We need a benchtop robot that puts dots and beads of silicone on small parts. The buyer is a group of assembly shops that runs its own benches and pays for its own repairs, so their fitters must be able to change whatever wears. They'll take 400 a year. The tip has to travel 300 x 300 mm across the work and 100 mm up and down, at 600 mm/s across and 350 mm/s vertically, and come back to a taught point within 0.1 mm. The work side carries 10 kg, the head 5 kg. Operators teach the points themselves at the bench.

The first job is brass ball studs, ball up: 7.9 mm shank, 16 mm long, under a 15 mm collar. They want twelve in one load, held firmly and changed by hand without tools. The tip is a standard Luer one, and they need to lean it up to 20 degrees left or right. No strings or drips between dots. The glue comes in 2,600 ml plastic cartridges: 140 mm bore, 143.5 mm outside, 212 mm tall, loose plunger on top, M16 x 1.5 nozzle 10 mm long at the bottom. The walls are thin, under 2 mm, so mind them. Changing one should need no tools at the machine.

Everything, glue supply and hoses included, has to work on a bench 900 mm wide and 800 mm deep, under a shelf at 900 mm. Keep it below 65 kg without glue, and let it come apart so two people can carry it in two lifts. There's 230 V and shop air at 6 bar. Stray silicone mustn't get into the guides. When someone hits the stop, the axes go dead, the head stays up, the glue stops and the pressure goes, until somebody resets it on purpose.

**Design reasoning**

**Loads first**

The table with its fixture weighs about 3.7 kg, so with 10 kg of work Y moves 13.7 kg. X moves about 10.3 kg: head, slide, valve and 5 kg of payload. Z lifts 6 kg, or 59 N. These own masses are estimates. If Y runs into its end at 600 mm/s, ½ × 13.7 × 0.6² = 2.5 J must be absorbed.

**1. Move the work fore and aft under a fixed bridge**

- A travelling bridge would move about 19 kg on Y instead of 14, and needs a drive on each side or a cross-member under the work.
- An arm on one column needs about 360 mm of overhang. Against a 475 mm span held at both ends, the same section bends (360³/3)/(475³/48) = 7 times as much.
- A fixed bridge at the rear wins. The columns are solid 80 x 20 bars, the beam an 80 x 80 profile.
- The columns are weakest sideways. With the cable duct and the recess for its cover cut out, I is about 41,000 mm⁴. X pushing with 84 N sways the bridge 84 × 328³/(24 × 69,000 × 41,000) = 0.04 mm, which is gone once the head stands still.

**2. One belt drive for all three axes**

- A screw of 10 mm lead would turn at 3,600 rpm for 600 mm/s, where a stepper has little torque left. A 20-tooth pulley of 3 mm pitch moves 60 mm a turn and needs 600 rpm.
- A NEMA 23 stepper of 1.2 N m gives 1.2/0.00955 = 126 N. I expect 0.8 N m at speed, so 84 N. Y then accelerates at 84/13.7 = 6.1 m/s² and reaches full speed in 29 mm.
- Motor type, pulley, idler, clamp and 15 mm belt are common to all axes, so the fitters stock one kit. The belts are open-ended and cut to length. The Z motor differs only in its long shaft, so it is one more spare.

**3. Z must not fall**

- A belt doesn't lock itself. A spring-applied brake of 1.3 N m on the Z motor's shaft holds 1.3/0.00955 = 136 N against 59 N.
- A tension spring pulls up with 7 to 22 N over the stroke. At the top, where it helps least, the motor still has 84 − (59 − 7) = 32 N for acceleration.

**4. Guides**

- X and Y have two 15 mm miniature rails with four blocks; Z has two 12 mm rails with one long block each. In each pair one rail is pushed against a milled rib and the other is set parallel to it.
- On X the payload hangs 127 mm in front of the rail seats and the head about 65 mm: 49 × 127 + 52 × 65 = 9.6 N m. On rails 34 mm apart that is 280 N a rail, 140 N a block. Y can be loaded harder: 10 kg at the fixture's far end adds 98 × (219 + 25)/(2 × 50) = 239 N to each rear block. Blocks of these sizes are rated above 3 kN.
- Polyurethane buffers of about 180 N/mm sink in 5.2 mm in the Y crash, with 940 N. The rails run on at least 6.5 mm past the blocks, so no block leaves its rail.

**5. Keep silicone off the rails**

- Y has a fixed stainless cover. The saddle passes round its edges and carries the table above it, with 1.5 mm between cover and table.
- The X rails sit inside the beam behind a fixed strip, and the carriage reaches round it. Z runs under a hood with a guard below.

**6. Twelve studs behind the table**

- The tip works from about 56 mm in front of the table's middle to 253 mm behind it. So the fixture overhangs to the rear instead of sitting centrally.
- Twelve stainless posts have 8 mm bores, 18 mm deep, each with a thumb screw. At 41 mm pitch, 18 mm is left between a knob and the next post for fingers.
- A 6 mm round pin and an 8 mm diamond pin let the fixture go on one way only.

**7. Air pushes the glue; the ram follows**

- On the head, the steel tank shell alone (5.6 kg) would use up the payload. The feed stands beside the robot.
- The loaded feed, about 25 kg, is narrow: alone, 245 N × 78/710 = 27 N at the top would tip it outward. So two brackets bolt its plate to the robot's base, and a push has to lift the robot's 36 kg too: (245 × 78 + 353 × 390)/710 = 221 N.
- If the robot is lifted so with 15 kg of load on it, 500 N hang 290 mm from the feed plate's edge, or 72.5 N m on each bracket. At 44 mm wide and 10 mm thick that is 6 × 72,500/(44 × 10²) = 99 MPa; 6061-T6 yields at about 240. Each of the four M5 screws in the base's wall pulls with 500 × 264/(30 × 4) = 1,100 N.
- A ram alone would need 0.6 MPa × 15,394 mm² = 9.2 kN for 6 bar, and would stress the 1.75 mm cartridge wall to 0.6 × 140/3.5 = 24 MPa, about where polyethylene yields.
- So the cartridge stands in a pressure tank, with air both outside it and on its plunger. A 40 mm cylinder adds 754 N, less 121 N of tank air on its rod: 0.4 bar. The wall sees only that difference, 1.6 MPa.
- 2,600 ml is 169 mm of plunger travel; the cylinder has 175 mm.
- At the relief valve's 8 bar the shell carries 0.8 × 158/10 = 13 MPa. Air and ram lift the lid with 18 kN, or 4.5 kN for each M12 swing bolt. A bolt stretches by about 0.02 mm, against 0.7 mm of squeeze on the seal.

**8. A valve that shuts by pulling back**

- The stem's head lies below its seat and rises 2 mm to shut, drawing glue back from the tip. A valve closing downward would push out a last drop.
- At 6 bar the 20 mm piston opens with 188 N and shuts with 131 N. On 50 mm² of PTFE seat that is 2.6 MPa.
- Its holder swings 25 degrees each way and is clamped by a screw.

**9. Stop, wiring and hoses**

- A 24 V, 350 W supply feeds three drivers, 8.4 A in all, through a relay. The stop opens the relay's coil circuit and cuts brake, glue solenoid and dump valve too. The relay holds itself only after reset is pressed.
- X and Z leads climb inside the left column; those of Z go on through a drag chain on the beam. The glue hose hangs from a gallows on the feed, and the air hoses run beside it.
- A plug-in pendant teaches the points.

**How it is made, at 400 a year**

- Extruded 6063: side profiles, nose, Y bed, beam and its strip. The dies give slots, grooves and screw ports along the whole length; only seats, windows and holes are machined. A casting would need tooling too, and more machining.
- Milled 6061: cross plates, saddle, table, carriage, Z parts, fixture, lid, feed brackets. Most features face two opposite sides; some pieces need another set-up for threads in an edge.
- Laser-cut, mostly bent sheet: hood, covers, decks, tray, the air box's walls.
- Turned: valve parts, posts, platen, outlet, tank floor. The tank is welded from tube, floor and lugs.
- Bought: rails, motors, brake, belts, buffers, cylinder, fittings, electrics.

**Assembly and service**

1. Screw the side profiles to the front plate; fit feet and the wired tray.
2. Build the Y drive on its bed and screw it in.
3. Slide in the decks; close with rear plate and nose.
4. Fit Y cover, table and fixture.
5. Build the X drive in the beam, add the columns, dowel the bridge to the base, then bolt it.
6. Hang the Z unit on the carriage's dowels; fit chain, valve and hood.
7. Screw the two feed brackets to the base. Build the feed, set its feet so that its plate meets the brackets, bolt it to them, then connect hoses and plug.

To change a cartridge, raise the ram with its hand valve, vent, loosen four wing nuts, lift off the lid with its ram and lift out the basket. The nozzle adapter is screwed on beforehand and plugs into the outlet. For the electrics, take off the rear plate and slide out the decks. The Y belt lies under table and cover.

**Check against the brief**

- Travel: met, 310 x 310 x 106 between buffers. In height the table sets the limit: an upright tip homes 101 mm above the bare table, so 100 mm is usable, with 1 mm to spare. The tolerances of tip and home switch aren't in that millimetre and have to be added up. Columns 18 mm shorter would leave only 83 mm; the added length costs (328/310)³ − 1 = 18% more sway.
- 10 kg and 5 kg, 600 and 350 mm/s: met by calculation; torque at speed to be tested.
- 0.1 mm: to be tested. A step is 60/6,400 = 0.009 mm, but the tip hangs 330 mm below blocks 45 mm long, so block play grows at least sevenfold. The blocks' preload must be specified before release. The beam is open in front and twists more than a closed box. Ten kilograms at its far end would bend a 10 mm fixture plate by about 0.17 mm. Steady bending is taught out; a changed load isn't. So the plate is 14 mm thick: 0.17 × (10/14)³ = 0.06 mm.
- Lean: met by the holder, 25 degrees against 20. The hoses are drawn only at 15 degrees to one side; their bends under the hood at the other lean are still to be worked out.
- Twelve studs, tool-free: met.
- Cartridge: met for size, wall and tool-free change.
- Strings and drips: to be tested with the silicone.
- Bench: met, about 730 x 700 x 795 mm with moving parts and hoses.
- Mass: first estimated at 50 kg, but the pieces add up to about 58; to be weighed. Two lifts: met, 36 kg and about 22 kg, once hoses, feed plug and the feed's brackets are undone.
- 230 V and 6 bar: met for power supply, cylinder and valve. The flow of silicone through hose and tip at 6 bar isn't shown; it needs a sum with the glue's viscosity.
- Guides kept clean: covered; to be tested in use.
- Stop: missed. It acts on axes, head, glue, ram and tank, and the glue valve keeps its air, which holds it shut. But the stop is a single circuit, so one welded contact can leave the drives live. A two-channel safety relay with monitored reset must replace the relay, and cut brake and valves itself and the drivers' 8.4 A through two contactors in series, which it monitors. The button then needs a third contact to tell the board. The circuit, its wiring and the room on the tray have to be worked out.
- Repairs by their own fitters: met; wearing parts are bought standard or held by threads. Repairs are not costed.
- Another weak spot: without encoders, lost steps go unseen until the next homing. Motors with encoders, or a check at the home switches after each load, must be settled before release.
- Hands: open. Nothing keeps them from a table that strikes with 2.5 J. A guard or light curtain on the safety relay, and an enabling switch for teaching, must be added.

**Still open**

The model that follows doesn't have this yet:

- Needed before release: safety relay with two contactors; guard or light curtain; enabling switch; the guide blocks' preload; encoders or a check at the home switches; the hoses' bends at the other lean.

design.py (build123d, millimetres) builds the pieces and their assembly, and ends with product, the parts list, where each made piece names the folder of its shop programs. Its other words: bodies: what moves as one, the first standing still; joins: how the copies of a body hold; joints: a tree, each at 0 in the pose drawn; stops: copies that meet at the end of a range; loops: pins that close a linkage; couples: gears, screws, belts and cables; springs: their two ends; cables: drawn only; order: each copy with the way it comes from, and how far; show: about six seconds of the product at work; carries: the load of its use; yearly: how many are made in a year; spec: the ratings, loads, sizes and flows of such a product; drives: what moves each axis; tools: tool points with their payload. Part 1 of 5:

FILE: design.py
"""Benchtop three-axis glue dispensing robot, 300 x 300 x 100, with a 2,600 ml silicone feed."""

import math
from collections import defaultdict
from contextlib import contextmanager
from functools import cache, partial
from types import SimpleNamespace as Sizes

from build123d import *


# Sizes stand in the machine's own frame: x along the beam, y to the rear, y = 0 behind the nose. BENCH turns it into place.
BENCH = Rot(0, 0, -90)
X, Y, Z = Vector(1, 0, 0), Vector(0, 1, 0), Vector(0, 0, 1)
BOTH = (1, -1)

# Screws; all in the drives and on the moving links get medium thread lock
PITCH = {3: 0.5, 4: 0.7, 5: 0.8, 6: 1, 8: 1.25, 12: 1.75}
CLEAR = {3: 3.4, 4: 4.5, 5: 5.5, 6: 6.6}
COUNTERBORE = {3: 6, 4: 8, 5: 9.5, 6: 11}
PRESS, SLIP = 0.02, 0.02  # what a dowel's or bearing's seat is under size; what the hole that a dowel locates is over size
DOWEL_D, DOWEL_L, DOWEL_IN, TOOTHED_T = 4, 12, 7, {4: 0.5, 5: 0.6}  # the dowels that square the axes; toothed washers
G_QUARTER, G_HALF = (13.16, 1.337), (20.96, 1.814)  # ISO 228 pipe threads: diameter, pitch
CAP, BUTTON, FLAT, GRUB, HEX = "Cap screw", "Button screw", "Flat screw", "Set screw", "Hex screw"
STANDARD = {CAP: "ISO4762", BUTTON: "ISO7380", FLAT: "ISO10642", GRUB: "ISO4026", HEX: "ISO4017"}

# Base
HALF_W, BASE_L, BASE_H, FOOT_H = 237.5, 500, 100, 20
DECK_Z = FOOT_H + BASE_H
SIDE_W, SIDE_WALL, SIDE_FACE, SIDE_SOLE = 25, 2.5, 4, 8
SLOT_GAP, SLOT_LIP, SLOT_W, SLOT_DEPTH, SLOT_WALL = 6.4, 1.8, 10.4, 6.8, 2.2  # T-slot 6
SLOT_Z = (20, 86)
SNAP_WALL, SNAP_BARB, SNAP_PLAY = 0.7, 0.3, 0.2  # the slot strips: web and legs, barb, its room under the lip
SIDE_PORTS = [(18.5, 28), (18.5, 78)]  # in from the outer face, up from the sole
LEDGE_W, LEDGE_T = 12, 4
DECK_T, DECK_LIP, DECK_GROOVE, DECK_PLAY = 2, 1.5, 3.5, 0.2
DECK_UNDER = DECK_Z - DECK_LIP - DECK_T - DECK_PLAY
DECK_TAB, DECK_SCREW_Z = (55, 20, 22), 105  # the earthing tab: off the deck's middle, width, drop
FOOT_Y, FOOT_IN, FOOT_D = (9, 455), 13.5, 34
PLATE_T = 8  # cross plates and the beds of the three axes
WIRE_HOLE, WIRE_Z = 18, 54  # from the base into a column

# Nose, from the seam at the base's sole
NOSE = [(0, 100), (-16, 100), (-52, 65), (-52, 29), (-41, 29), (-41, 4), (-37, 0), (0, 0)]
NOSE_WALL, NOSE_CAP_T = 2.5, 4
NOSE_HALF = HALF_W - NOSE_CAP_T
NOSE_PORTS = [(-14.5, 94.5), (-47, 62), (-47, 34.5), (-35, 5.5)]
NOSE_BOSS, NOSE_PORT_OPEN = 7.2, 60  # the screw ports open toward the inside
NOSE_ROOTS = [(-PLATE_T / 2, 75), (-PLATE_T / 2, 18)]
SLOPE_MID = (Vector(0, *NOSE[1]) + Vector(0, *NOSE[2])) / 2
SLOPE_OUT = X.cross(Vector(0, *NOSE[1]) - Vector(0, *NOSE[2])).normalized()
KEY_X0, KEY_PITCH = 35, 44
BUTTON_X, STOP_X = [KEY_X0 + k * KEY_PITCH for k in (0, 1, 3)], KEY_X0 + 2 * KEY_PITCH
BUTTON_D, STOP_D = 19, 16
ROCKER_X, SOCKET_X, PLINTH_Y, PLINTH_Z = 172, -160, NOSE[4][0], 17
DSUB_PITCH = 25  # DE-9

# Electrics
TRAY_W, TRAY_L, TRAY_T = 424, 496, 2
TRAY_Z = FOOT_H + LEDGE_T
TRAY_TOP = TRAY_Z + TRAY_T
TRAY_SCREWS = [(s * (HALF_W - SIDE_W - LEDGE_W / 2), y) for s in BOTH for y in (40, 250, 440)]
SUPPLY_AT, SUPPLY, SUPPLY_HOLES = (132, 320), (115, 215, 30), (50, 150)
DRIVER_AT, DRIVER, DRIVER_HOLES = [(-132, y) for y in (215, 315, 415)], (118, 76, 34), 112
RELAY_AT, RELAY, RELAY_HOLES = (110, 120), (50, 32, 34), 60
TERMINALS_AT, TERMINALS, TERMINALS_HOLES = (125, 175), (66, 22, 18), 76
BOARD_AT, BOARD, BOARD_HOLES, BOARD_Z = (-130, 80), (140, 100, 1.6), (130, 90), TRAY_Z + 8
BOARD_PLUGS = {"power": (48, 42), "X drive": (28, 42), "Y drive": (10, 42), "Z drive": (-8, 42), "fan": (-28, 42), "valve": (-46, 42), "X home": (-60, -12), "Z home": (-60, 12),
               "Y home": (60, -12), "pendant": (-30, -42), "start": (-6, -42), "pause": (12, -42), "reset": (30, -42), "stop": (48, -42), "interlock": (-48, -42), "brake": (-47, 12)}
EARTH_STUDS, NOSE_BOND, REAR_BOND = [(175, 470), (195, 470)], (150, -20, 0), (195, 0, 30)
FAN_X, FAN_HOLES, INLET_X, INLET_HOLES, REAR_Z = -130, 50, 130, 40, 52
FEED_SOCKET_X, FEED_SOCKET_M, FUSE_X, FUSE_Z, FUSE_D = -190, 16, 82, {"Drive fuse": 42, "Control fuse": 72}, 12

# Drive set of each axis: NEMA 23 stepper, HTD 3M belt 15 wide on 20 teeth
MOTOR_W, MOTOR_L, MOTOR_HOLES, MOTOR_PILOT, MOTOR_FLANGE, SHAFT_D, SHAFT_L = 56.4, 54, 47.14, 38.1, 5, 8, 21
TEETH, BELT_PITCH, BELT_BACK = 20, 3, 1.2
PULLEY_R, TOOTH_R, TOOTH_D, FLANGE_D = 9.17, 8.9, 1.8, 23
BELT_N = (2, 17)
CLAMP_L, CLAMP_H, CLAMP_V, CLAMP_BOLT_V, CLAMP_BOLT_U, CLAMP_HEEL, CLAMP_TEETH = 34, 27, -3, 3, 4.5, 2.5, 11
JAW_T, JAW_SCREW_U, JAW_SCREW_N = 3.5, 11, 20.8
TENSION_U, TENSION_W, TENSION_T, TENSION_SCREW, JACK_V, JACK_PIN = (-11, 28), 40, 10, (20, 14.5), 7.5, 33.5
IDLER_N, IDLER_BEARING, IDLER_FLANGE, AXLE_SEAT, CLIP_GROOVE = (0.5, 18.5), (5, 13, 4), 1.2, 8, 0.9
BUFFER, SHORT_BUFFER = (15, 20), (12, 10)  # diameter, length; each is struck end on
SEAT_STOCK, DATUM_W, DATUM_H = 0.5, 3, 2  # what is milled off the rail seats; the rib that each axis's first rail is pushed against
SENSOR_OUT, SENSOR_H, SENSOR_EAR, SENSOR_HOLES, SENSOR_ASIDE = 10, 15, 6, 8, 6
FLAG_T, FLAG_HOLES, FLAG_N, FLAG_DIP = 1, (6.5, 12.5), 5, 4.5
MGN15 = Sizes(name="MGN15", w=15, h=10, length=415, pitch=40, count=11, sunk=4.5, screw=10, block=(42, 32, 16), under=4, holes=(20, 25), deep=4, blocks=(-25, 25))
MGN15_LONG = Sizes(**{**vars(MGN15), "length": 427, "blocks": (-31, 31)})  # on the beam, the belt clamp's spacer stands between the blocks
MGN12 = Sizes(name="MGN12", w=12, h=8, length=165, pitch=25, count=7, sunk=4.5, screw=10, block=(45, 27, 13), under=3, holes=(20, 20), deep=3.5, blocks=(0,))

# Each axis has a frame on its bed: u along the travel from its middle, away from home; v across; n out of the bed.
# Travel is from buffer to buffer. The home switch trips 4 before the first buffer, and the controller keeps to 300, 300 and 100.
# The rails run on 6.5 (Z: 7) past the blocks at each end, which is more than a buffer gives in a crash at full speed and load.
# datum: the side of the first rail that its rib is on, and the rib's length; stop: v and n of the buffers; clamp: u of the belt clamp on its carrier.
BED_Y, BED_Z, BEAM_Y, BEAM_H, TOP_Z = 232.5, 106, (420, 500), 80, 513
BEAM_Z = TOP_Z - BEAM_H / 2
HEAD_X, HEAD_Y, HEAD_Z = -155, 390, 538
Y_AXIS = Sizes(name="Y", frame=Plane((0, BED_Y, BED_Z), Y, Z).location, on="frame", moves="table", travel=310, drawn=0, motor=232, idler=-200, rail=MGN15, gauge=32, seat=0, half=47.5,
               datum=(-1, 400), stop=(27, 26), clamp=0)
X_AXIS = Sizes(name="X", frame=Plane((0, BEAM_Y[1] - PLATE_T, BEAM_Z), X, -Y).location, on="frame", moves="carriage", travel=310, drawn=0, motor=-203, idler=208, rail=MGN15_LONG, gauge=17, seat=34, half=52.5,
               datum=(1, 2 * HALF_W), stop=(9, 60), clamp=0)
Z_AXIS = Sizes(name="Z", frame=Plane((HEAD_X, HEAD_Y, HEAD_Z), -Z, -Y).location, on="carriage", moves="slide", travel=106, drawn=33, motor=-99, idler=84, rail=MGN12, gauge=32, seat=0, half=24,
               datum=(-1, 130), stop=(40, 22), clamp=-2 * BELT_PITCH)
AXES = (Y_AXIS, X_AXIS, Z_AXIS)
for a in AXES:
    a.u, a.top = a.drawn - a.travel / 2, a.seat + a.rail.block[2]
    a.carrier = a.frame * Pos(a.u, 0, a.top)
    a.inward = 1 if a.motor > a.idler else -1
    a.buffer, a.edge = a.travel / 2 + a.half, a.gauge + a.datum[0] * a.rail.w / 2
    a.sensor = Vector(-a.travel / 2 - a.half - SENSOR_OUT, -a.gauge - SENSOR_ASIDE, a.seat)

# Y bed, cover, saddle, table and fixture
BED_IN, BED_OUT, BED_DEPTH = 49.5, 55.5, 40
BED_PORTS = [(s * v, n) for s in BOTH for v, n in ((50, -5), (52.5, -35))]
COVER_W, COVER_T, COVER_TOP, COVER_SKIRT, COVER_APRON = 100, 1, 145, 15, 24
END_W, END_T, END_H = 96, 8, COVER_TOP - COVER_T - BED_Z
END_Y = 2 * COVER_T + END_T / 2
COVER_TOP_X, COVER_FACE_X, COVER_FACE_Z, END_BOLT_X = 43, 36, 132, 38
SADDLE_HALF, SADDLE_H, SADDLE_HUMP, SADDLE_WING, SADDLE_DIP, CHANNEL_HALF = 66, 21, 19, 6.5, (39, 53), 15
TABLE_HALF, TABLE_T, TABLE_RELIEF, TABLE_BOLT, TABLE_GRID = 80, 8, 3.5, (36, 59.5), 25
FIXTURE_W, FIXTURE_U, FIXTURE_T, FIXTURE_BOLT = 164, (-53, 219), 14, (25, 73)
TABLE_PINS = [(20, TABLE_BOLT[1]), (-20, -TABLE_BOLT[1])]
FIXTURE_PINS, FIXTURE_PIN_D, DIAMOND_D = [(-40, 72), (40, -72)], 6, 8  # a round pin and a larger diamond pin, so that the fixture goes on one way only
POST_D, POST_H, POST_BORE, POST_DEPTH, POST_KNOB = 18, 32, 8, 18, 19
POST_U, POST_PITCH, POST_V, POST_COUNT = -20, 41, 33, 6
POSTS = [(POST_U + k * POST_PITCH, s * POST_V) for s in BOTH for k in range(POST_COUNT)]
BLUE_KNOBS = (0, 4, 5, 8, 9, 10, 11)
WORK_H = 19

# Bridge
COLUMN_T, COLUMN_W, COLUMN_H = 20, BEAM_Y[1] - BEAM_Y[0], TOP_Z - FOOT_H
COLUMN_BOLT_Y, COLUMN_PINS = (13, 67), [(13, 73), (67, 34)]
DUCT_Y, DUCT_W, DUCT_DEPTH, DUCT_Z = 53, 13, 13, (44, 481)
LINER_W, LINER_T, LINER_Z = 54, 2, (100.5, 412.5)
LINER_SCREWS = [(0, 33, LINER_Z[0] + 10), (0, 33, LINER_Z[1] - 10)]  # flush
BEAM_WALL, BEAM_LIP, BEAM_THICK_TO, RIB_T, RIB_GAP, BEAM_PIN_V = 5, 1.8, 59, 6, 19, 29
BEAM_PORTS = [(3, 37, 55), (4, 35.5, 31), (4, 35.5, -3.5)]  # screw, v, n
STRIP_H, STRIP_T, STRIP_SCREW_X, STRIP_SCREW_Z, STRIP_RIB = 64, 3, 249, 16.5, 5
CARRIAGE_HALF, CARRIAGE_T, CARRIAGE_NECK, CARRIAGE_ARM, CARRIAGE_BOLT = 33, 20, (36.7, 10.5, 23), (42, 44), (43, 37.5)
CARRIAGE_WAIST, CARRIAGE_PINS = 32.5, [(s * 18, s * CARRIAGE_BOLT[1]) for s in BOTH]  # waist and necks pass the beam by 1.5
CAN_U, CAN_W, CAN_DEPTH, CAN_T, CAN_SCREWS = (-236, -116), 78, 61.5, 1.5, [(-150, 29), (-150, -29)]  # the X motor's cover
BEAM_EXIT_U, BEAM_EXIT_D, BEAM_LEAD, MOTOR_LEAD_D, LEAD_D = -226, 16, (-160, -22), 8, 6  # cable holes

# Drag chain, 10 x 30 inside
LINK, LINK_W, LINK_IN, LINK_H, LINK_TURN = 20, 37, 30, 14, 36
CHAIN_Y, CHAIN_BEND_X, LINKS_LYING, LINKS_UPPER = 477, 83, 13, 11
HEADINGS = [LINK_TURN * k for k in range(1, 5)] + [180] * LINKS_UPPER
KNUCKLES = [Vector(CHAIN_BEND_X, CHAIN_Y, TOP_Z + LINK_H / 2)]
for heading in HEADINGS:
    KNUCKLES.append(KNUCKLES[-1] + Vector(math.cos(math.radians(heading)), 0, math.sin(math.radians(heading))) * LINK)
CHAIN_START_X = CHAIN_BEND_X - LINK * (LINKS_LYING + 1)
CHAIN_TAB, CHAIN_FLOOR, CHAIN_HOLE_Y = 16, 1.5, 10
BRACKET_T, BRACKET_W, BRACKET_DROP, BRACKET_HOLES = 4, 30, 30, (9, 20)
BRACKET_X, BRACKET_Z = KNUCKLES[-1].X - CHAIN_TAB, KNUCKLES[-1].Z + LINK_H / 2

# Head
HOOD_W, HOOD_T, HOOD_R, HOOD_Y, HOOD_Z = 100, 1.5, 6, (314, 407, 456), (412, 601, 671)
HOOD_SCREW_Z, HEAD_PLATE_Z = (419, 545, 609), (414, 668)
HOOD_PLAY, HOOD_RETURN = 0.3, 24
HEAD_HALF = HOOD_W / 2 - HOOD_T - HOOD_PLAY
GUARD_U, GUARD_T, GUARD_W, GUARD_FOOT, GUARD_SCREWS = 115, 1.5, 76, 16, [(104, 32), (104, -32)]  # closes the hood from below
SLIDE_HALF, SLIDE_T, TONGUE_HALF, TONGUE_T, TONGUE_L = 46, 19, 25, 8, 224
SPRING_V, SPRING_N, SPRING_TOP_U, SPRING_FOOT_U, SPRING_D, SPRING_WIRE, SPRING_HEAD = -20, 47, -72, 142, 10, 1, 54
BRAKE_D, BRAKE_L, BRAKE_PILOT, BRAKE_HOLES, BRAKE_N, BRAKE_SHAFT_L = 56, 20, 20, 47, 39, 60  # the Z brake, before the pulley
MOUNT_U, MOUNT_W, MOUNT_T, MOUNT_SLOT, MOUNT_SPIGOT, MOUNT_BOLT = (-28, 12, 32), 60, 6, 26, 3, (23.5, 23)  # from the motor's axis
STOP_BLOCK, STOP_BLOCK_U = (10, 16, 30), Z_AXIS.buffer + SHORT_BUFFER[1]
TOOL_T, TOOL_HALF, TOOL_Z, TOOL_BOLT = 5, 32, (-38, 24), (20, 16)
PIVOT_Z, TILT, TILT_RANGE, TILT_ARM, WAVE_T = 326, 15, 25, 25, 0.5
TOOL_Y = HEAD_Y - Z_AXIS.top - SLIDE_T - TOOL_T

# Suck-back valve, along its own axis from the body's lower face
VALVE_D, VALVE_L, VALVE_NOSE, VALVE_PIVOT, VALVE_OUT = 28, 98, (22, 1.5, 9), 45, 22
GLUE_ROOM, GLUE_PORT, PACKING_Z, PACKING_D, WINDOW_Z, WINDOW_BACK = (10, 30), 24, 32, 7, (50, 63.5), 8
ROD_D, PISTON_D, PISTON_FLOOR, AIR_PORTS, VALVE_TOP = 11, 20, 70, (73.5, 87), (24, 1, 7)
AIR_FACE, AIR_FACE_Z = VALVE_D / 2 - 0.6, (67, 93)  # the flat that the air fittings seal on
STEM_D, STEM_M, STEM_END, STEM_THREAD, STEM_LIFT, RING_T, RING_GAP = 4, 3, 66, 11, 2, 1.5, 2.1
SEAT, SEAT_CONE, HEAD_ROOM = (16, 6, 4), 10, (13, -14)  # the head beds on a cone of 50 mm2, with 2.6 MPa at 6 bar
NECK_D, NECK_END, TIP_Z, TIP_L, CAP_GAP = 16, -27, -10, 21, 0.5
LID_RING, TIP_RING = (21.5, 1.5), (8.5, 1.2)  # O-rings: bore, cord
TIP_GLAND, TIP_LEAD = (10.4, 1.5), (10.9, 0.8)  # the bore that the tip's ring seals in, and its lead-in: diameter, depth
HOLDER_W, HOLDER_T, HOLDER_TOP, RING_D, RING_H, RING_Z = 20, 7, 52, 38, 7, (NECK_END, 9)

# Feed
FEED_X, FEED_Y, FEED_Z, FEED_T, FEED_INSET = (-445, -260), (70, 510), 60, 12, 22
FEED_FEET = [(x, y) for x in (FEED_X[0] + FEED_INSET, FEED_X[1] - FEED_INSET) for y in (FEED_Y[0] + FEED_INSET, FEED_Y[1] - FEED_INSET)]
BRACE_Y, BRACE = (92, 312), (55, 44, 40, 10)  # the brackets that tie the feed to the base: reach, width, height, thickness
BRACE_OUT, BRACE_UP, BRACE_HOLES = 43, 30, 28  # their screws: out from the base's face, up from the feed plate, apart
TANK_AT, TANK_D, TANK_WALL, TANK_H, TANK_FLOOR, TANK_BOLT_R = Vector(-345, 187, FEED_Z), 168, 5, 281, 18, 55
LID_D, LID_T, LID_EAR = 184, 14, (120, 34)
LID_SPIGOT, LID_SEAL, LID_GROOVE = (157.4, 6, 2), (156, 3), (165, 2.3)  # the spigot centres the lid, and the ring is stretched on it
LID_RECESS, NUT_SEAT, RAM_RING, OUTLET_RING = 1.5, 25, (15.8, 2.4), (28, 2)
ROD_BORE, ROD_GLAND, ROD_GLAND_Z, ROD_LEAD = 16.3, (20, 3.2), -3, (14.2, 3)  # JIS B 2401 P16: the groove's diameter and width; the rod's lead-in
SWING_R, SWING_Z, SWING_D, SWING_TURN, LUG_T, LUG_GAP, LUG_H, PIN_D = 101, 226, 12, 45, 6, 15, 28, 12
REGULATOR_ASIDE = -18
RAM_W, RAM_L, RAM_CAP, RAM_HOLES, RAM_BOSS, RAM_ROD, RAM_STROKE = 50, 268, 24, 37, 32, 16, 175  # SC40 x 175
CARTRIDGE_D, CARTRIDGE_WALL, CARTRIDGE_H, NOZZLE_M, SLEEVE_D, SLEEVE_WALL = 140, 1.75, 212, 16, 150, 3
BASKET_FLOOR, BASKET_GRIP, GRIP_DEPTH = (156, 5), (220, 242), 15  # the sleeve lifts the cartridge out by two hand slots
CARTRIDGE_Z, NOZZLE_L, NOZZLE_BORE = TANK_FLOOR + BASKET_FLOOR[1], 10, 11
PLUNGER_Z = CARTRIDGE_Z + 2 + RAM_STROKE
PLATEN_H, PLATEN_LEAD, OUTLET_M, OUTLET_BORE, OUTLET_L, HOSE_M, HOSE_CONE = 23, 6, 30, 22, 26, 22, (17.3, 15, 5.4)  # ISO 8434-1, 24 degree cone 15 L
LID_AIR, LID_GAUGE, LID_RELIEF, LID_BLEED = (47, -18), (-18, 60), (-58, 18), (-58, -18)
TANK_GAUGE = (23, 6, 15)  # diameter, hexagon, height
RISER_Y, RISER_D, RISER_TOP, COCK_L = 333, 22, 632, 56
STAY_D, STAY_L, STAY_OFF, STAY_TURN, TIE_Z = 16, 528, 20.1, 140, (165, 275, 390, 510)  # the rod that the riser is tied to
STAY_AT = Vector(TANK_AT.X, RISER_Y, FEED_Z) + Vector(math.cos(math.radians(STAY_TURN)), math.sin(math.radians(STAY_TURN))) * STAY_OFF
GLUE_TUBE = 9.5
MAST_AT, MAST_W, MAST_WALL, MAST_TOP, MAST_ARM, MAST_FOOT, MAST_BOLT = Vector(-385, 402, FEED_Z), 20, 1.5, 562, 115, (36, 76, 5), 27
BOX_AT, BOX_W, BOX_L, BOX_H, BOX_T, BOX_R, BOX_END = Vector(-319, 352, FEED_Z), 82, 150, 230, 1.5, 10, 8
BOX_RETURN, BOX_SIDE_Y, BOX_BACK_X, BOX_BOLT_Y, GAUGE_Y, BOX_EXIT_Y, SOLENOID_Y = 50, (30, 130), 25, (20, 130), 32, 85, (50, 80)
BOX_CAP, BOX_SEAM, BOX_RIM, BOX_ELBOW, BOX_INLET_Z, BOX_EXIT_D, DUMP_SCREWS = 7, 1, 11, (20, 56), 44, 22, [(17, 0, 62), (-7, 0, 78)]
KNOB_Y, REGULATOR_Z, HAND_VALVE_Z, FILTER_Z = 118, 185, 125, 80
PENDANT_AT = Vector(-158, 20, DECK_UNDER + DECK_T)


# ---------------------------------------------------------------- features

def mid(span):
    return (span[0] + span[1]) / 2


def about(size):
    return -size / 2, size / 2


def corners(x, y, z=0):
    return [(i * x / 2, j * y / 2, z) for i in BOTH for j in BOTH]


def block(x, y, z, mode=Mode.ADD):
    """A box between the two values of each of x, y and z."""
    with Locations((mid(x), mid(y), mid(z))):
        Box(*(abs(b - a) for a, b in (x, y, z)), mode=mode)


def patch(x, y, r=0, mode=Mode.ADD):
    """A rectangle in a sketch, with corners of radius r."""
    with Locations((mid(x), mid(y))):
        size = abs(x[1] - x[0]), abs(y[1] - y[0])
        RectangleRounded(*size, r, mode=mode) if r else Rectangle(*size, mode=mode)


def outline(points, mode=Mode.ADD):
    """A polygon in a sketch, whichever way round its points go."""
    area = sum(p[0] * q[1] - q[0] * p[1] for p, q in zip(points, [*points[1:], points[0]]))
    Polygon(*(points if area > 0 else points[::-1]), align=None, mode=mode)


def slab(x, y, z, r, mode=Mode.ADD):
    """A box with its upright edges rounded."""
    with BuildSketch(Plane.XY.offset(z[0])) as plan:
        patch(x, y, r)
    extrude(plan.sketch, z[1] - z[0], mode=mode)


def barrel(d, start, way, length, mode=Mode.ADD):
    with Locations(Plane(start, z_dir=way)):
        Cylinder(d / 2, length, align=(Align.CENTER, Align.CENTER, Align.MIN), mode=mode)


def hexagon(flats, start, way, length, mode=Mode.ADD):
    with BuildSketch(Plane(start, z_dir=way)) as plan:
        RegularPolygon(flats / 2, 6, major_radius=False)
    extrude(plan.sketch, length, mode=mode)


def turned(points, mode=Mode.ADD):
    """Revolves the profile of (diameter, z) points about Z."""
    with BuildSketch(Plane.XZ) as profile:
        outline([(d / 2, z) for d, z in points])
    revolve(profile.sketch, Axis.Z, mode=mode)


def holes(places, way, d, depth, blind=False, bore=None, sink=None, thread=None, reamed=False, flat=False):
    """Drilled holes that enter at places along way. A blind one ends in the drill's point, unless it is flat. bore: (diameter, depth) of a counterbore; sink: a countersink's diameter; thread: (size, pitch, depth)."""
    steps = [step for step in (bore, thread and thread[::2]) if step]
    if not thread or thread[2] < depth:
        steps.append((d, depth))
    wall, z = [], 0
    for size, to in steps:
        wall += [(size, z), (size, to)]
        z = to
    if sink:
        wall[:1] = [(sink, 0), (wall[0][0], (sink - wall[0][0]) / 2)]
    with BuildPart() as drill:
        turned([(0, 0), *wall, (0, depth + 0.3 * d * (blind and not flat))])
    with Locations(*(Plane(p, z_dir=way) for p in places)):
        add(drill.part, mode=Mode.SUBTRACT)


def clearance(places, way, m, depth, sunk=0, flush=False):
    holes(places, way, CLEAR[m], depth, bore=(COUNTERBORE[m], sunk) if sunk else None, sink=2.24 * m if flush else None)


def dowel_holes(places, way, d, depth, blind=False):
    holes(places, way, d, depth, blind, sink=round(d) + 0.8, reamed=True)


def dowel_seats(places, way):
    dowel_holes(places, way, DOWEL_D - PRESS, DOWEL_IN + 1, True)


def tapped(places, way, m, depth, blind=False, pitch=None):
    pitch = pitch or PITCH[m]
    holes(places, way, round(m - pitch + 0.01, 1), depth + 3 * pitch * blind, blind, thread=(m, pitch, depth))


def bent(points, t, r):
    """The section of a strip, t thick, whose outside runs through points and turns left, with bends of inner radius r."""
    with BuildSketch() as section:
        with BuildLine():
            strip = FilletPolyline(*points, radius=r + t)
            offset(amount=t, side=Side.LEFT)
        make_face()
    return section.sketch


# ---------------------------------------------------------------- base

def t_slot(x, z, turn):
    """Cuts a T-slot that opens toward +y of the sketch, turned by turn."""
    with Locations(Location((x, z), turn)):
        patch(about(SLOT_GAP), (0, -SLOT_DEPTH), mode=Mode.SUBTRACT)
        patch(about(SLOT_W), (-SLOT_LIP, -SLOT_DEPTH), 0.5, Mode.SUBTRACT)


@cache
def side_section(hand):
    with BuildSketch() as section:
        patch((-SIDE_W, 0), (0, BASE_H))
        patch((SIDE_WALL - SIDE_W, -SIDE_FACE), (SIDE_SOLE, BASE_H - SLOT_DEPTH - SLOT_WALL), 1, Mode.SUBTRACT)
        patch((-SIDE_W - LEDGE_W, -SIDE_W), (0, LEDGE_T))
        for z in SLOT_Z:
            patch((-SLOT_DEPTH - SLOT_WALL, -1), (z - SLOT_W / 2 - SLOT_WALL, z + SLOT_W / 2 + SLOT_WALL), 1)
            t_slot(0, z, -90)
        t_slot(-SIDE_W / 2, BASE_H, 0)
        patch((-SIDE_W, DECK_GROOVE - SIDE_W), (DECK_UNDER - FOOT_H, BASE_H - DECK_LIP), mode=Mode.SUBTRACT)
        with Locations(*((-s, z) for s, z in SIDE_PORTS)):
            Circle(4.8)
            Circle(2.1, mode=Mode.SUBTRACT)
        if hand < 0:
            mirror(about=Plane.YZ, mode=Mode.REPLACE)
    return section.sketch


def make_side_profile(hand=1):
    with BuildPart() as part:
        extrude(Plane.XZ * side_section(hand), BASE_L, dir=Y)
        for y, way in ((0, Y), (BASE_L, -Y)):
            tapped([(-hand * s, y, z) for s, z in SIDE_PORTS], way, 5, 15, True)
        tapped([(-hand * FOOT_IN, y, 0) for y in FOOT_Y], Z, 8, SIDE_SOLE)
        tapped([(hand * (x - HALF_W), y, 0) for x, y in TRAY_SCREWS if x > 0], Z, 4, LEDGE_T)
        dowel_holes([(0, BEAM_Y[0] + y, z) for y, z in COLUMN_PINS], -hand * X, DOWEL_D + SLIP, SIDE_FACE)
        holes([(0, BEAM_Y[0] + DUCT_Y, WIRE_Z)], -hand * X, WIRE_HOLE, SIDE_W, sink=WIRE_HOLE + 2)
        if hand < 0:
            tapped(brace_screws(0, FEED_Z + BRACE_UP - FOOT_H), X, 5, SIDE_FACE)
    return part.part


def make_side_profile_left():
    return make_side_profile(-1)


@cache
def slot_strip_section():
    leg, catch = SLOT_GAP / 2, -SLOT_LIP - SNAP_PLAY
    half = [(4, 1), (4, 0), (leg, 0), (leg, catch), (leg + SNAP_BARB, catch), (leg - 0.2, -4.5), (leg - SNAP_WALL, -4.5), (leg - SNAP_WALL, 1 - SNAP_WALL)]
    with BuildSketch() as section:
        outline(half + [(-x, y) for x, y in half[::-1]])
    return section.sketch


def make_top_strip(length=BASE_L):
    with BuildPart() as part:
        extrude(Plane.XZ * slot_strip_section(), length, dir=Y)
    return part.part


def make_side_strip():
    return make_top_strip(BEAM_Y[0])


def cross_bolts(y):
    """Where a cross plate is screwed to the side profiles and the Y bed."""
    return [(s * (HALF_W - x), y, z) for s in BOTH for x, z in SIDE_PORTS] + [(v, y, BED_Z - FOOT_H + n) for v, n in BED_PORTS]


def make_front_plate():
    with BuildPart() as part:
        with BuildSketch(Plane.XZ):
            patch((-NOSE_HALF, NOSE_HALF), (5, 95))
            for x in ((-205, -68), (-38, 38), (68, 205)):
                patch(x, (12, 74 if x[0] < -BED_OUT else 80), 8, Mode.SUBTRACT)
        extrude(amount=PLATE_T)
        clearance(cross_bolts(-PLATE_T), Y, 5, PLATE_T)
        for s in BOTH:
            tapped([(s * NOSE_HALF, y, z) for y, z in NOSE_ROOTS], -s * X, 3, 8, True)
    return part.part


DECK_X = (BED_OUT - DECK_GROOVE + DECK_PLAY, HALF_W - SIDE_W + DECK_GROOVE - DECK_PLAY)


def deck_screws(y):
    return [(s * mid(DECK_X) + DECK_TAB[0], y, DECK_SCREW_Z - FOOT_H) for s in BOTH]


def make_rear_plate():
    with BuildPart() as part:
        with BuildSketch(Plane.XZ):
            patch((-HALF_W, HALF_W), (0, BASE_H))
            with Locations(*((FAN_X + k * 10, REAR_Z) for k in range(-2, 3))):
                SlotOverall(42, 6.5, rotation=90, mode=Mode.SUBTRACT)
            with Locations((INLET_X, REAR_Z)):
                RectangleRounded(28, 32, 3, mode=Mode.SUBTRACT)  # IEC C14 inlet with fuse
        extrude(amount=-PLATE_T)
        clearance(cross_bolts(PLATE_T), -Y, 5, PLATE_T)
        tapped([(FAN_X + x, PLATE_T, REAR_Z + z) for x, z, _ in corners(FAN_HOLES, FAN_HOLES)], -Y, 4, PLATE_T)
        tapped([(INLET_X + x, PLATE_T, REAR_Z) for x in about(INLET_HOLES)], -Y, 3, PLATE_T)
        tapped([(FEED_SOCKET_X, PLATE_T, REAR_Z)], -Y, FEED_SOCKET_M, PLATE_T, pitch=1.5)
        holes([(FUSE_X, PLATE_T, z) for z in FUSE_Z.values()], -Y, FUSE_D + 0.3, PLATE_T)
        clearance(deck_screws(PLATE_T), -Y, 4, PLATE_T)
        tapped([REAR_BOND], Y, 4, PLATE_T)
    return part.part


@cache
def nose_section():
    with BuildSketch() as room:
        outline([(10, BASE_H), *NOSE[1:-1], (10, 0)])
        offset(amount=-NOSE_WALL, kind=Kind.INTERSECTION)
    with BuildSketch() as section:
        outline(NOSE)
        add(room.sketch, mode=Mode.SUBTRACT)
        patch(*zip(NOSE[3], NOSE_PORTS[2]))  # this boss fills its corner
        with Locations(*(Location((y, z), math.degrees(math.atan2(BASE_H / 2 - z, -y))) for y, z in NOSE_PORTS)):
            Circle(NOSE_BOSS / 2)
            Circle(1.25, mode=Mode.SUBTRACT)
            outline([(0, 0), *((NOSE_BOSS / 2, v) for v in about(NOSE_BOSS * math.tan(math.radians(NOSE_PORT_OPEN / 2))))], Mode.SUBTRACT)
    return section.sketch


def make_nose():
    with BuildPart() as part:
        extrude(Plane.YZ * nose_section(), NOSE_HALF, both=True)
        with BuildSketch(Plane.XZ.offset(-PLINTH_Y)):
            with Locations((ROCKER_X, PLINTH_Z)):
                RectangleRounded(19.6, 13.2, 1.1)
            with Locations((SOCKET_X, PLINTH_Z)):
                RectangleRounded(20, 11.5, 2)
        extrude(amount=-NOSE_WALL, mode=Mode.SUBTRACT)
        holes([(SOCKET_X + x, PLINTH_Y, PLINTH_Z) for x in about(DSUB_PITCH)], Y, 3.2, NOSE_WALL)
        holes([SLOPE_MID + X * x for x in BUTTON_X], -SLOPE_OUT, BUTTON_D + 0.25, NOSE_WALL)
        holes([SLOPE_MID + X * STOP_X], -SLOPE_OUT, STOP_D + 0.25, NOSE_WALL)
        clearance([NOSE_BOND], Z, 4, NOSE_WALL)  # earth
        for s in BOTH:
            tapped([(s * NOSE_HALF, y, z) for y, z in NOSE_PORTS], -s * X, 3, 8, True)
    return part.part


def make_nose_cap():
    with BuildPart() as part:
        with BuildSketch(Plane.YZ) as face:
            outline(NOSE)
            fillet([v for v in face.vertices() if (round(v.X), round(v.Y)) == NOSE[4]], 3)
        extrude(amount=NOSE_CAP_T)
        clearance([(NOSE_CAP_T, y, z) for y, z in NOSE_PORTS + NOSE_ROOTS], -X, 3, NOSE_CAP_T)
    return part.part


DECK_NUT = Vector(DECK_TAB[0], BASE_L / 2 - DECK_T, DECK_SCREW_Z - DECK_UNDER)


def make_deck_panel():
    (x, w, drop), t, end = DECK_TAB, DECK_T, BASE_L / 2
    with BuildPart() as part:
        slab(about(DECK_X[1] - DECK_X[0]), about(BASE_L - 2 * DECK_PLAY), (0, t), 1)
        block([x + side for side in about(w + 2 * t)], (end - 3 * t, end), (0, t), Mode.SUBTRACT)  # relief for the bend
        extrude(Plane.YZ.offset(x) * bent([(end, t - drop), (end, t), (end - 4 * t, t)], t, t), w / 2, both=True)
        holes([DECK_NUT], Y, 5.4, t, reamed=True)
    return part.part


def pair(at, apart, z=0):
    return [(at[0] + x, at[1], z) for x in about(apart)]


def grid(at, apart, z=0):
    return [(at[0] + x, at[1] + y, z) for x, y, _ in corners(*apart)]


TRAY_NUTS = [p for at in DRIVER_AT for p in pair(at, DRIVER_HOLES)] + pair(RELAY_AT, RELAY_HOLES) + pair(TERMINALS_AT, TERMINALS_HOLES)


def make_floor_tray():
    with BuildPart() as part:
        with BuildSketch():
            patch(about(TRAY_W), (BASE_L / 2 - TRAY_L / 2, BASE_L / 2 + TRAY_L / 2), 3)
            with Locations((0, 110), (0, 300)), GridLocations(12, 0, 7, 1):
                SlotOverall(70, 5, rotation=90, mode=Mode.SUBTRACT)
        extrude(amount=TRAY_T)
        clearance(TRAY_SCREWS + grid(SUPPLY_AT, SUPPLY_HOLES), Z, 4, TRAY_T)
        holes(TRAY_NUTS, Z, 5.4, TRAY_T, reamed=True)
        holes(pair((0, BED_Y + Y_AXIS.idler + TENSION_SCREW[0]), 2 * TENSION_SCREW[1]), Z, 11.5, TRAY_T)  # for the socket that sets the Y belt
        holes(grid((0, BED_Y + Y_AXIS.motor), (MOTOR_HOLES, MOTOR_HOLES)), Z, 8, TRAY_T)  # for the key of the Y motor's screws
        holes(grid(BOARD_AT, BOARD_HOLES), Z, 4.2, TRAY_T, reamed=True)
        holes(EARTH_STUDS, Z, 4, TRAY_T, reamed=True)
    return part.part


def make_motion_board():
    with BuildPart() as part:
        block(about(BOARD[0]), about(BOARD[1]), (0, BOARD[2]))
        holes(corners(*BOARD_HOLES), Z, 3.2, BOARD[2])
    return part.part


# ---------------------------------------------------------------- the drive set of each axis

def rail_places(a, n):
    return [((k - (a.rail.count - 1) / 2) * a.rail.pitch, s * a.gauge, a.seat + n) for s in BOTH for k in range(a.rail.count)]


def block_places(a, n, rows=BOTH):
    """The blocks' screws in the carrier's frame; rows: 1 the outer, -1 the inner ones."""
    return [(u + du, s * (a.gauge + row * a.rail.holes[1] / 2), n) for s in BOTH for row in rows for u in a.rail.blocks for du in about(a.rail.holes[0])]


def tension_place(a, u, v, n):
    return a.idler + a.inward * u, a.inward * v, n


def sensor_screws(a, n):
    return [a.sensor + Vector(-SENSOR_EAR, v, n) for v in about(SENSOR_HOLES)]


def flag_screws(a, out=0):
    return [(-a.half - out, a.sensor.Y + v, FLAG_N) for v in FLAG_HOLES]


def clamp_bolts(n, u=0):
    return [(u + s * CLAMP_BOLT_U, CLAMP_BOLT_V, n) for s in BOTH]


def jaw_screws(v):
    return [(s * JAW_SCREW_U, v, JAW_SCREW_N) for s in BOTH]


def rail_lands(a, stock):
    """In a bed's section: the datum rib, and the stock that is milled off it and off the rails' seats."""
    side = a.datum[0]
    patch((a.edge - side * stock, a.edge + side * DATUM_W), (a.seat, a.seat + DATUM_H))
    for s in BOTH if stock else ():
        patch([s * a.gauge + v for v in about(a.rail.w)], (a.seat, a.seat + stock))


def drive_seats(a):
    """What each bed has: the motor's pilot, the idler's window, and the holes of rails and home switch."""
    seat_t = RIB_T if a.seat else PLATE_T
    with BuildSketch() as windows:
        with Locations((a.motor, 0)):
            Circle(MOTOR_PILOT / 2 + 0.05)
        with Locations((a.idler, 0)):
            SlotOverall(FLANGE_D + 7, FLANGE_D + 1)
    extrude(windows.sketch, -PLATE_T, mode=Mode.SUBTRACT)
    tapped(grid((a.motor, 0), (MOTOR_HOLES, MOTOR_HOLES), -PLATE_T), Z, 4, PLATE_T)
    tapped([tension_place(a, TENSION_SCREW[0], s * TENSION_SCREW[1], -PLATE_T) for s in BOTH], Z, 4, PLATE_T)
    dowel_holes([tension_place(a, JACK_PIN, JACK_V, -PLATE_T)], Z, 5 - PRESS, PLATE_T)
    tapped(rail_places(a, 0) + sensor_screws(a, 0), -Z, 3, seat_t)


def make_belt_clamp():
    back = PULLEY_R + BELT_BACK
    with BuildPart() as part:
        block(about(CLAMP_L), (CLAMP_V, PULLEY_R), (BELT_N[0], CLAMP_H))
        block(about(CLAMP_L), (PULLEY_R, back), (CLAMP_H - CLAMP_HEEL, CLAMP_H))  # the heel that the jaw rocks on
        holes([((k - CLAMP_TEETH // 2) * BELT_PITCH, TOOTH_R, BELT_N[0]) for k in range(CLAMP_TEETH)], Z, 2, 15.2, True)  # grooves for five teeth of each end of the belt
        tapped(clamp_bolts(CLAMP_H), -Z, 4, 9, True)
        tapped(jaw_screws(PULLEY_R), -Y, 3, PULLEY_R - CLAMP_V)
    return part.part


def make_clamp_jaw():
    with BuildPart() as part:
        block(about(CLAMP_L + 2), (0, JAW_T), (BELT_N[0], CLAMP_H - 0.5))
        clearance(jaw_screws(JAW_T), -Y, 3, JAW_T, flush=True)
    return part.part


def make_tension_block():
    with BuildPart() as part:
        with BuildSketch():
            patch(TENSION_U, about(TENSION_W), 2)
            with Locations(*((TENSION_SCREW[0], s * TENSION_SCREW[1]) for s in BOTH)):
                SlotCenterToCenter(5, CLEAR[4], mode=Mode.SUBTRACT)
        extrude(amount=-TENSION_T)
        dowel_holes([(0, 0, 0)], -Z, AXLE_SEAT, TENSION_T)
        holes([(TENSION_U[0], JACK_V, -TENSION_T / 2)], X, CLEAR[4], TENSION_U[1] - TENSION_U[0] - 14, True)
        tapped([(TENSION_U[1], JACK_V, -TENSION_T / 2)], -X, 4, 14)
    return part.part


def make_idler_axle():
    seat, journal, top = AXLE_SEAT + 0.03, IDLER_BEARING[0], IDLER_N[1]
    foot = -PLATE_T - TENSION_T + 0.5
    with BuildPart() as part:
        turned([(0, foot), (seat - 1, foot), (seat, foot + 0.8), (seat, -PLATE_T), (11, -PLATE_T), (11, -2), (7, -0.5), (7, IDLER_N[0]), (journal, IDLER_N[0]),
                (journal, top), (4, top), (4, top + CLIP_GROOVE), (journal, top + CLIP_GROOVE), (journal, top + 1.7), (journal - 0.6, top + 2), (0, top + 2)])
    return part.part


def make_idler_spacer():
    """Holds the inner rings of the idler's bearings apart."""
    (low, high), (bore, _, deep) = IDLER_N, IDLER_BEARING
    with BuildPart() as part:
        turned([(bore + 0.2, low + deep), (7, low + deep), (7, high - deep), (bore + 0.2, high - deep)])
    return part.part


def make_home_flag():
    """The blade lies in y = 0; the foot, behind x = 0, on the carrier's end."""
    reach, foot = SENSOR_OUT + 4, FLAG_HOLES[1] + 3.5
    with BuildPart() as part:
        extrude(Plane.XY.offset(1) * bent([(0, foot), (0, -FLAG_T / 2), (-reach, -FLAG_T / 2)][::-1], FLAG_T, FLAG_T), 8)
        block((-reach, -6.5), about(FLAG_T), (-FLAG_DIP, 1))
        clearance([(0, v, FLAG_N) for v in FLAG_HOLES], -X, 3, FLAG_T)
    return part.part


# ---------------------------------------------------------------- Y axis

@cache
def bed_section(stock=0):
    top, under = DECK_Z - BED_Z, DECK_UNDER - BED_Z
    with BuildSketch() as section:
        patch((-BED_IN, BED_IN), (-PLATE_T, 0))
        rail_lands(Y_AXIS, stock)
        for s in BOTH:
            patch((s * BED_IN, s * BED_OUT), (-BED_DEPTH, top))
            patch((s * (BED_OUT - DECK_GROOVE), s * BED_OUT), (under, top - DECK_LIP), mode=Mode.SUBTRACT)
        with Locations(*BED_PORTS):
            Circle(4.8)
            Circle(2.1, mode=Mode.SUBTRACT)
    return section.sketch


END_U = (END_Y - BED_Y, BASE_L - END_Y - BED_Y)
POST_STOP = Vector(-Y_AXIS.stop[0], END_T / 2, Y_AXIS.stop[1])
BED_LEAD = Y_AXIS.sensor + Vector(-4, 17, 0)


def make_y_bed():
    a = Y_AXIS
    with BuildPart() as part:
        extrude(Plane.YZ.offset(-BED_Y) * bed_section(), BASE_L)
        for s in BOTH:
            block((s * a.datum[1] / 2, s * BASE_L), (a.edge - DATUM_W, a.edge), (0, DATUM_H), Mode.SUBTRACT)
        drive_seats(a)
        clearance([(u, s * END_BOLT_X, -PLATE_T) for u in END_U for s in BOTH], Z, 4, PLATE_T)
        holes([BED_LEAD], -Z, LEAD_D, PLATE_T)
        for u, way in ((-BED_Y, X), (BASE_L - BED_Y, -X)):
            tapped([(u, v, n) for v, n in BED_PORTS], way, 5, 15, True)
    return part.part


def make_cover_post():
    """Stands on the bed at each end, its face toward -y."""
    with BuildPart() as part:
        block(about(END_W), (-END_T / 2 - COVER_T, END_T / 2), (0, END_H))
        block(about(END_W), (-END_T / 2 - COVER_T, -END_T / 2), (END_H - COVER_T, END_H), Mode.SUBTRACT)  # room for the cover's bend
        tapped([(s * END_BOLT_X, 0, 0) for s in BOTH], Z, 4, 10, True)
        tapped([(s * COVER_TOP_X, 0.5, END_H) for s in BOTH], -Z, 3, 7, True)
        tapped([(s * COVER_FACE_X, -END_T / 2 - COVER_T, COVER_FACE_Z - BED_Z) for s in BOTH], Y, 3, END_T + COVER_T)
        tapped([POST_STOP], -Y, 4, END_T + COVER_T)
    return part.part


COVER_TOP_Y = BASE_L / 2 - END_Y - 0.5


def make_y_cover():
    w, l, t = COVER_W / 2, BASE_L / 2, COVER_T
    with BuildPart() as part:
        extrude(Plane.XZ * bent([(w, -COVER_SKIRT), (w, 0), (-w, 0), (-w, -COVER_SKIRT)], t, t), l - 2.5 * t, both=True)
        extrude(Plane.YZ * bent([(l, -COVER_APRON), (l, 0), (-l, 0), (-l, -COVER_APRON)], t, t), w - 2.5 * t, both=True)
        clearance(corners(2 * COVER_TOP_X, 2 * COVER_TOP_Y), -Z, 3, t)
        for s in BOTH:
            clearance([(x * COVER_FACE_X, s * l, COVER_FACE_Z - COVER_TOP) for x in BOTH], -s * Y, 3, t)
    return part.part


def make_saddle():
    a, (dip, cheek) = Y_AXIS, SADDLE_DIP
    half = [(CHANNEL_HALF, CLAMP_H - a.top), (CHANNEL_HALF, 0), (SADDLE_HALF, 0), (SADDLE_HALF, SADDLE_H), (cheek, SADDLE_H), (cheek, SADDLE_WING), (dip, SADDLE_WING), (dip, SADDLE_HUMP)]
    with BuildPart() as part:
        with BuildSketch(Plane.YZ):
            outline(half + [(-v, n) for v, n in half[::-1]])
        extrude(amount=a.half, both=True)
        clearance(block_places(a, SADDLE_WING, [1]), -Z, 3, SADDLE_WING)
        clearance(block_places(a, SADDLE_HUMP, [-1]), -Z, 3, SADDLE_HUMP, SADDLE_HUMP - SADDLE_WING)
        clearance(clamp_bolts(SADDLE_HUMP), -Z, 4, SADDLE_HUMP + a.top - CLAMP_H, 4)
        tapped(corners(2 * TABLE_BOLT[0], 2 * TABLE_BOLT[1], SADDLE_H), -Z, 4, 11, True)
        dowel_seats([(*p, SADDLE_H) for p in TABLE_PINS], -Z)
        tapped(flag_screws(a), X, 3, 7, True)
    return part.part


def make_table():
    l, gap = Y_AXIS.half, SADDLE_DIP[1]
    with BuildPart() as part:
        with BuildSketch():
            patch((-l, l), (-TABLE_HALF, TABLE_HALF), 1)
            patch((-l - 10, -l + 6), (-gap, gap), 5, Mode.SUBTRACT)
        extrude(amount=TABLE_T)
        block((-l, l), (-gap, gap), (0, TABLE_RELIEF), Mode.SUBTRACT)
        clearance(corners(2 * TABLE_BOLT[0], 2 * TABLE_BOLT[1], TABLE_T), -Z, 4, TABLE_T, 4.2)
        tapped(corners(2 * FIXTURE_BOLT[0], 2 * FIXTURE_BOLT[1], TABLE_T) + [(i * TABLE_GRID, j * TABLE_GRID, TABLE_T) for i in (-1, 0, 1) for j in (-1, 0, 1)], -Z, 5, TABLE_T)
        dowel_holes([(*p, TABLE_T) for p in FIXTURE_PINS], -Z, FIXTURE_PIN_D - PRESS, TABLE_T)
        dowel_holes(TABLE_PINS, Z, DOWEL_D + SLIP, TABLE_T)
    return part.part


def make_fixture_plate():
    with BuildPart() as part:
        slab(FIXTURE_U, about(FIXTURE_W), (0, FIXTURE_T), 2)
        clearance(POSTS, Z, 5, FIXTURE_T, flush=True)
        clearance(corners(2 * FIXTURE_BOLT[0], 2 * FIXTURE_BOLT[1], FIXTURE_T), -Z, 5, FIXTURE_T, 5.2)
        for place, d in zip(FIXTURE_PINS, (FIXTURE_PIN_D, DIAMOND_D)):
            dowel_holes([place], Z, d + SLIP, FIXTURE_T)
    return part.part


def make_post():
    with BuildPart() as part:
        turned([(0, 0), (POST_D - 0.6, 0), (POST_D, 0.3), (POST_D, POST_H - 0.5), (POST_D - 1, POST_H), (0, POST_H)])
        holes([(0, 0, POST_H)], -Z, POST_BORE, POST_DEPTH, True, sink=POST_BORE + 1)
        tapped([(0, 0, 0)], Z, 5, POST_H - POST_DEPTH)
        tapped([(-POST_D / 2, 0, POST_KNOB)], X, 4, POST_D / 2)
    return part.part

def make_workpiece():
    """The brass ball stud that is glued."""
    ball, spigot = 14, POST_BORE - 0.1
    with BuildPart() as part:
        turned([(0, -16), (spigot - 1, -16), (spigot, -15.5), (spigot, 0), (15, 0), (15, 3), (10, 3), (10, 8), (6, 8), (6, WORK_H - 0.5), (5, WORK_H), (0, WORK_H)])
        with Locations((0, 0, 10)):
            Sphere(ball / 2)
    return part.part


# ---------------------------------------------------------------- bridge

def beam_bolts(m, x):
    """The beam's screw ports of size m, in a column's frame."""
    return [(x, COLUMN_W - PLATE_T - n, BEAM_Z - FOOT_H + s * v) for size, v, n in BEAM_PORTS if size == m for s in BOTH]


COLUMN_STOP = Vector(0, COLUMN_W - PLATE_T - X_AXIS.stop[1], BEAM_Z - FOOT_H + X_AXIS.stop[0])


def make_column(hand=1):
    """Its inner face lies in x = 0, its front in y = 0."""
    out, inward = hand * COLUMN_T, -hand * X
    with BuildPart() as part:
        block((0, out), (0, COLUMN_W), (0, COLUMN_H))
        with BuildSketch(Plane.YZ):
            patch((COLUMN_W / 2 - LINER_W / 2, COLUMN_W / 2 + LINER_W / 2), LINER_Z, 7)
        extrude(amount=hand * LINER_T, mode=Mode.SUBTRACT)
        with BuildSketch(Plane.YZ):
            patch((DUCT_Y - DUCT_W / 2, DUCT_Y + DUCT_W / 2), DUCT_Z, 6.4)
        extrude(amount=hand * DUCT_DEPTH, mode=Mode.SUBTRACT)
        clearance([(out, y, z) for y in COLUMN_BOLT_Y for z in SLOT_Z], inward, 6, COLUMN_T, 6)
        dowel_holes([(out, y, z) for y, z in COLUMN_PINS], inward, DOWEL_D - PRESS, COLUMN_T)
        dowel_holes([(0, COLUMN_W - PLATE_T / 2, BEAM_Z - FOOT_H + s * BEAM_PIN_V) for s in BOTH], hand * X, DOWEL_D + SLIP, DOWEL_L - DOWEL_IN + 1.5, True)
        tapped([COLUMN_STOP], hand * X, 4, 9, True)
        tapped([(hand * LINER_T, y, z) for _, y, z in LINER_SCREWS], hand * X, 3, 8, True)
        for m in (3, 4):
            clearance(beam_bolts(m, out), inward, m, COLUMN_T)
        tapped([(hand * (STRIP_SCREW_X - HALF_W), 0, BEAM_Z - FOOT_H + s * STRIP_SCREW_Z) for s in BOTH], Y, 4, 9, True)
    return part.part


def make_column_left():
    return make_column(-1)


def make_column_liner():
    with BuildPart() as part:
        slab(about(LINER_W - 0.8), about(LINER_Z[1] - LINER_Z[0] - 0.8), (0, LINER_T), 7)
        clearance([(y - COLUMN_W / 2, z - mid(LINER_Z), 0) for _, y, z in LINER_SCREWS], Z, 3, LINER_T, flush=True)
    return part.part


@cache
def beam_section(stock=0):
    h = BEAM_H / 2
    with BuildSketch() as section:
        patch((-h, h), (-PLATE_T, 0))
        rail_lands(X_AXIS, stock)
        for s in BOTH:
            patch((s * h, s * (h - BEAM_WALL)), (0, BEAM_THICK_TO))
            patch((s * h, s * (h - BEAM_LIP)), (0, COLUMN_W - PLATE_T))
            patch((s * h, s * RIB_GAP / 2), (X_AXIS.seat - RIB_T, X_AXIS.seat))
            for m, v, n in BEAM_PORTS:
                with Locations((s * v, n)):
                    Circle(m)
                    if m > 3:  # the M3 bosses are solid, and drilled at their ends
                        Circle((m - PITCH[m]) / 2, mode=Mode.SUBTRACT)
    return section.sketch


CHAIN_N = BEAM_Y[1] - PLATE_T - CHAIN_Y
BEAM_SENSOR_LEAD = X_AXIS.sensor + Vector(-16, 0, 0)


def make_beam():
    a, top = X_AXIS, BEAM_H / 2
    with BuildPart() as part:
        extrude(Plane.YZ * beam_section(), HALF_W, both=True)
        drive_seats(a)
        holes([(*BEAM_LEAD, -PLATE_T)], Z, MOTOR_LEAD_D, PLATE_T)
        tapped([(*p, -PLATE_T) for p in CAN_SCREWS], Z, 4, PLATE_T)
        holes([BEAM_SENSOR_LEAD], -Z, LEAD_D, RIB_T)
        holes([(a.u + u, top, n) for u, _, n in jaw_screws(0)], -Y, 8, BEAM_WALL)  # for the belt jaw's driver
        holes([(BEAM_EXIT_U, top, CHAIN_N)], -Y, BEAM_EXIT_D, BEAM_WALL)
        tapped([(CHAIN_START_X + LINK - CHAIN_TAB, top, CHAIN_N + s * CHAIN_HOLE_Y) for s in BOTH], -Y, 3, BEAM_WALL)
        for s in BOTH:
            for m, v, n in BEAM_PORTS:
                tapped([(s * HALF_W, side * v, n) for side in BOTH], -s * X, m, 12, True)
            dowel_seats([(s * HALF_W, side * BEAM_PIN_V, -PLATE_T / 2) for side in BOTH], -s * X)
    return part.part


@cache
def beam_strip_section():
    with BuildSketch() as section:
        patch((-STRIP_T, 0), about(STRIP_H))
        with Locations((-STRIP_T, 0)), GridLocations(0, STRIP_RIB, 1, 5):
            outline([(0, -STRIP_RIB / 2), (0.4, 0), (0, STRIP_RIB / 2)], Mode.SUBTRACT)
    return section.sketch


def strip_screws(y):
    return [(i * STRIP_SCREW_X, y, j * STRIP_SCREW_Z) for i in BOTH for j in BOTH]


def make_beam_strip():
    with BuildPart() as part:
        extrude(Plane.YZ * beam_strip_section(), HALF_W + COLUMN_T, both=True)
        clearance(strip_screws(-STRIP_T), Y, 4, STRIP_T)
    return part.part
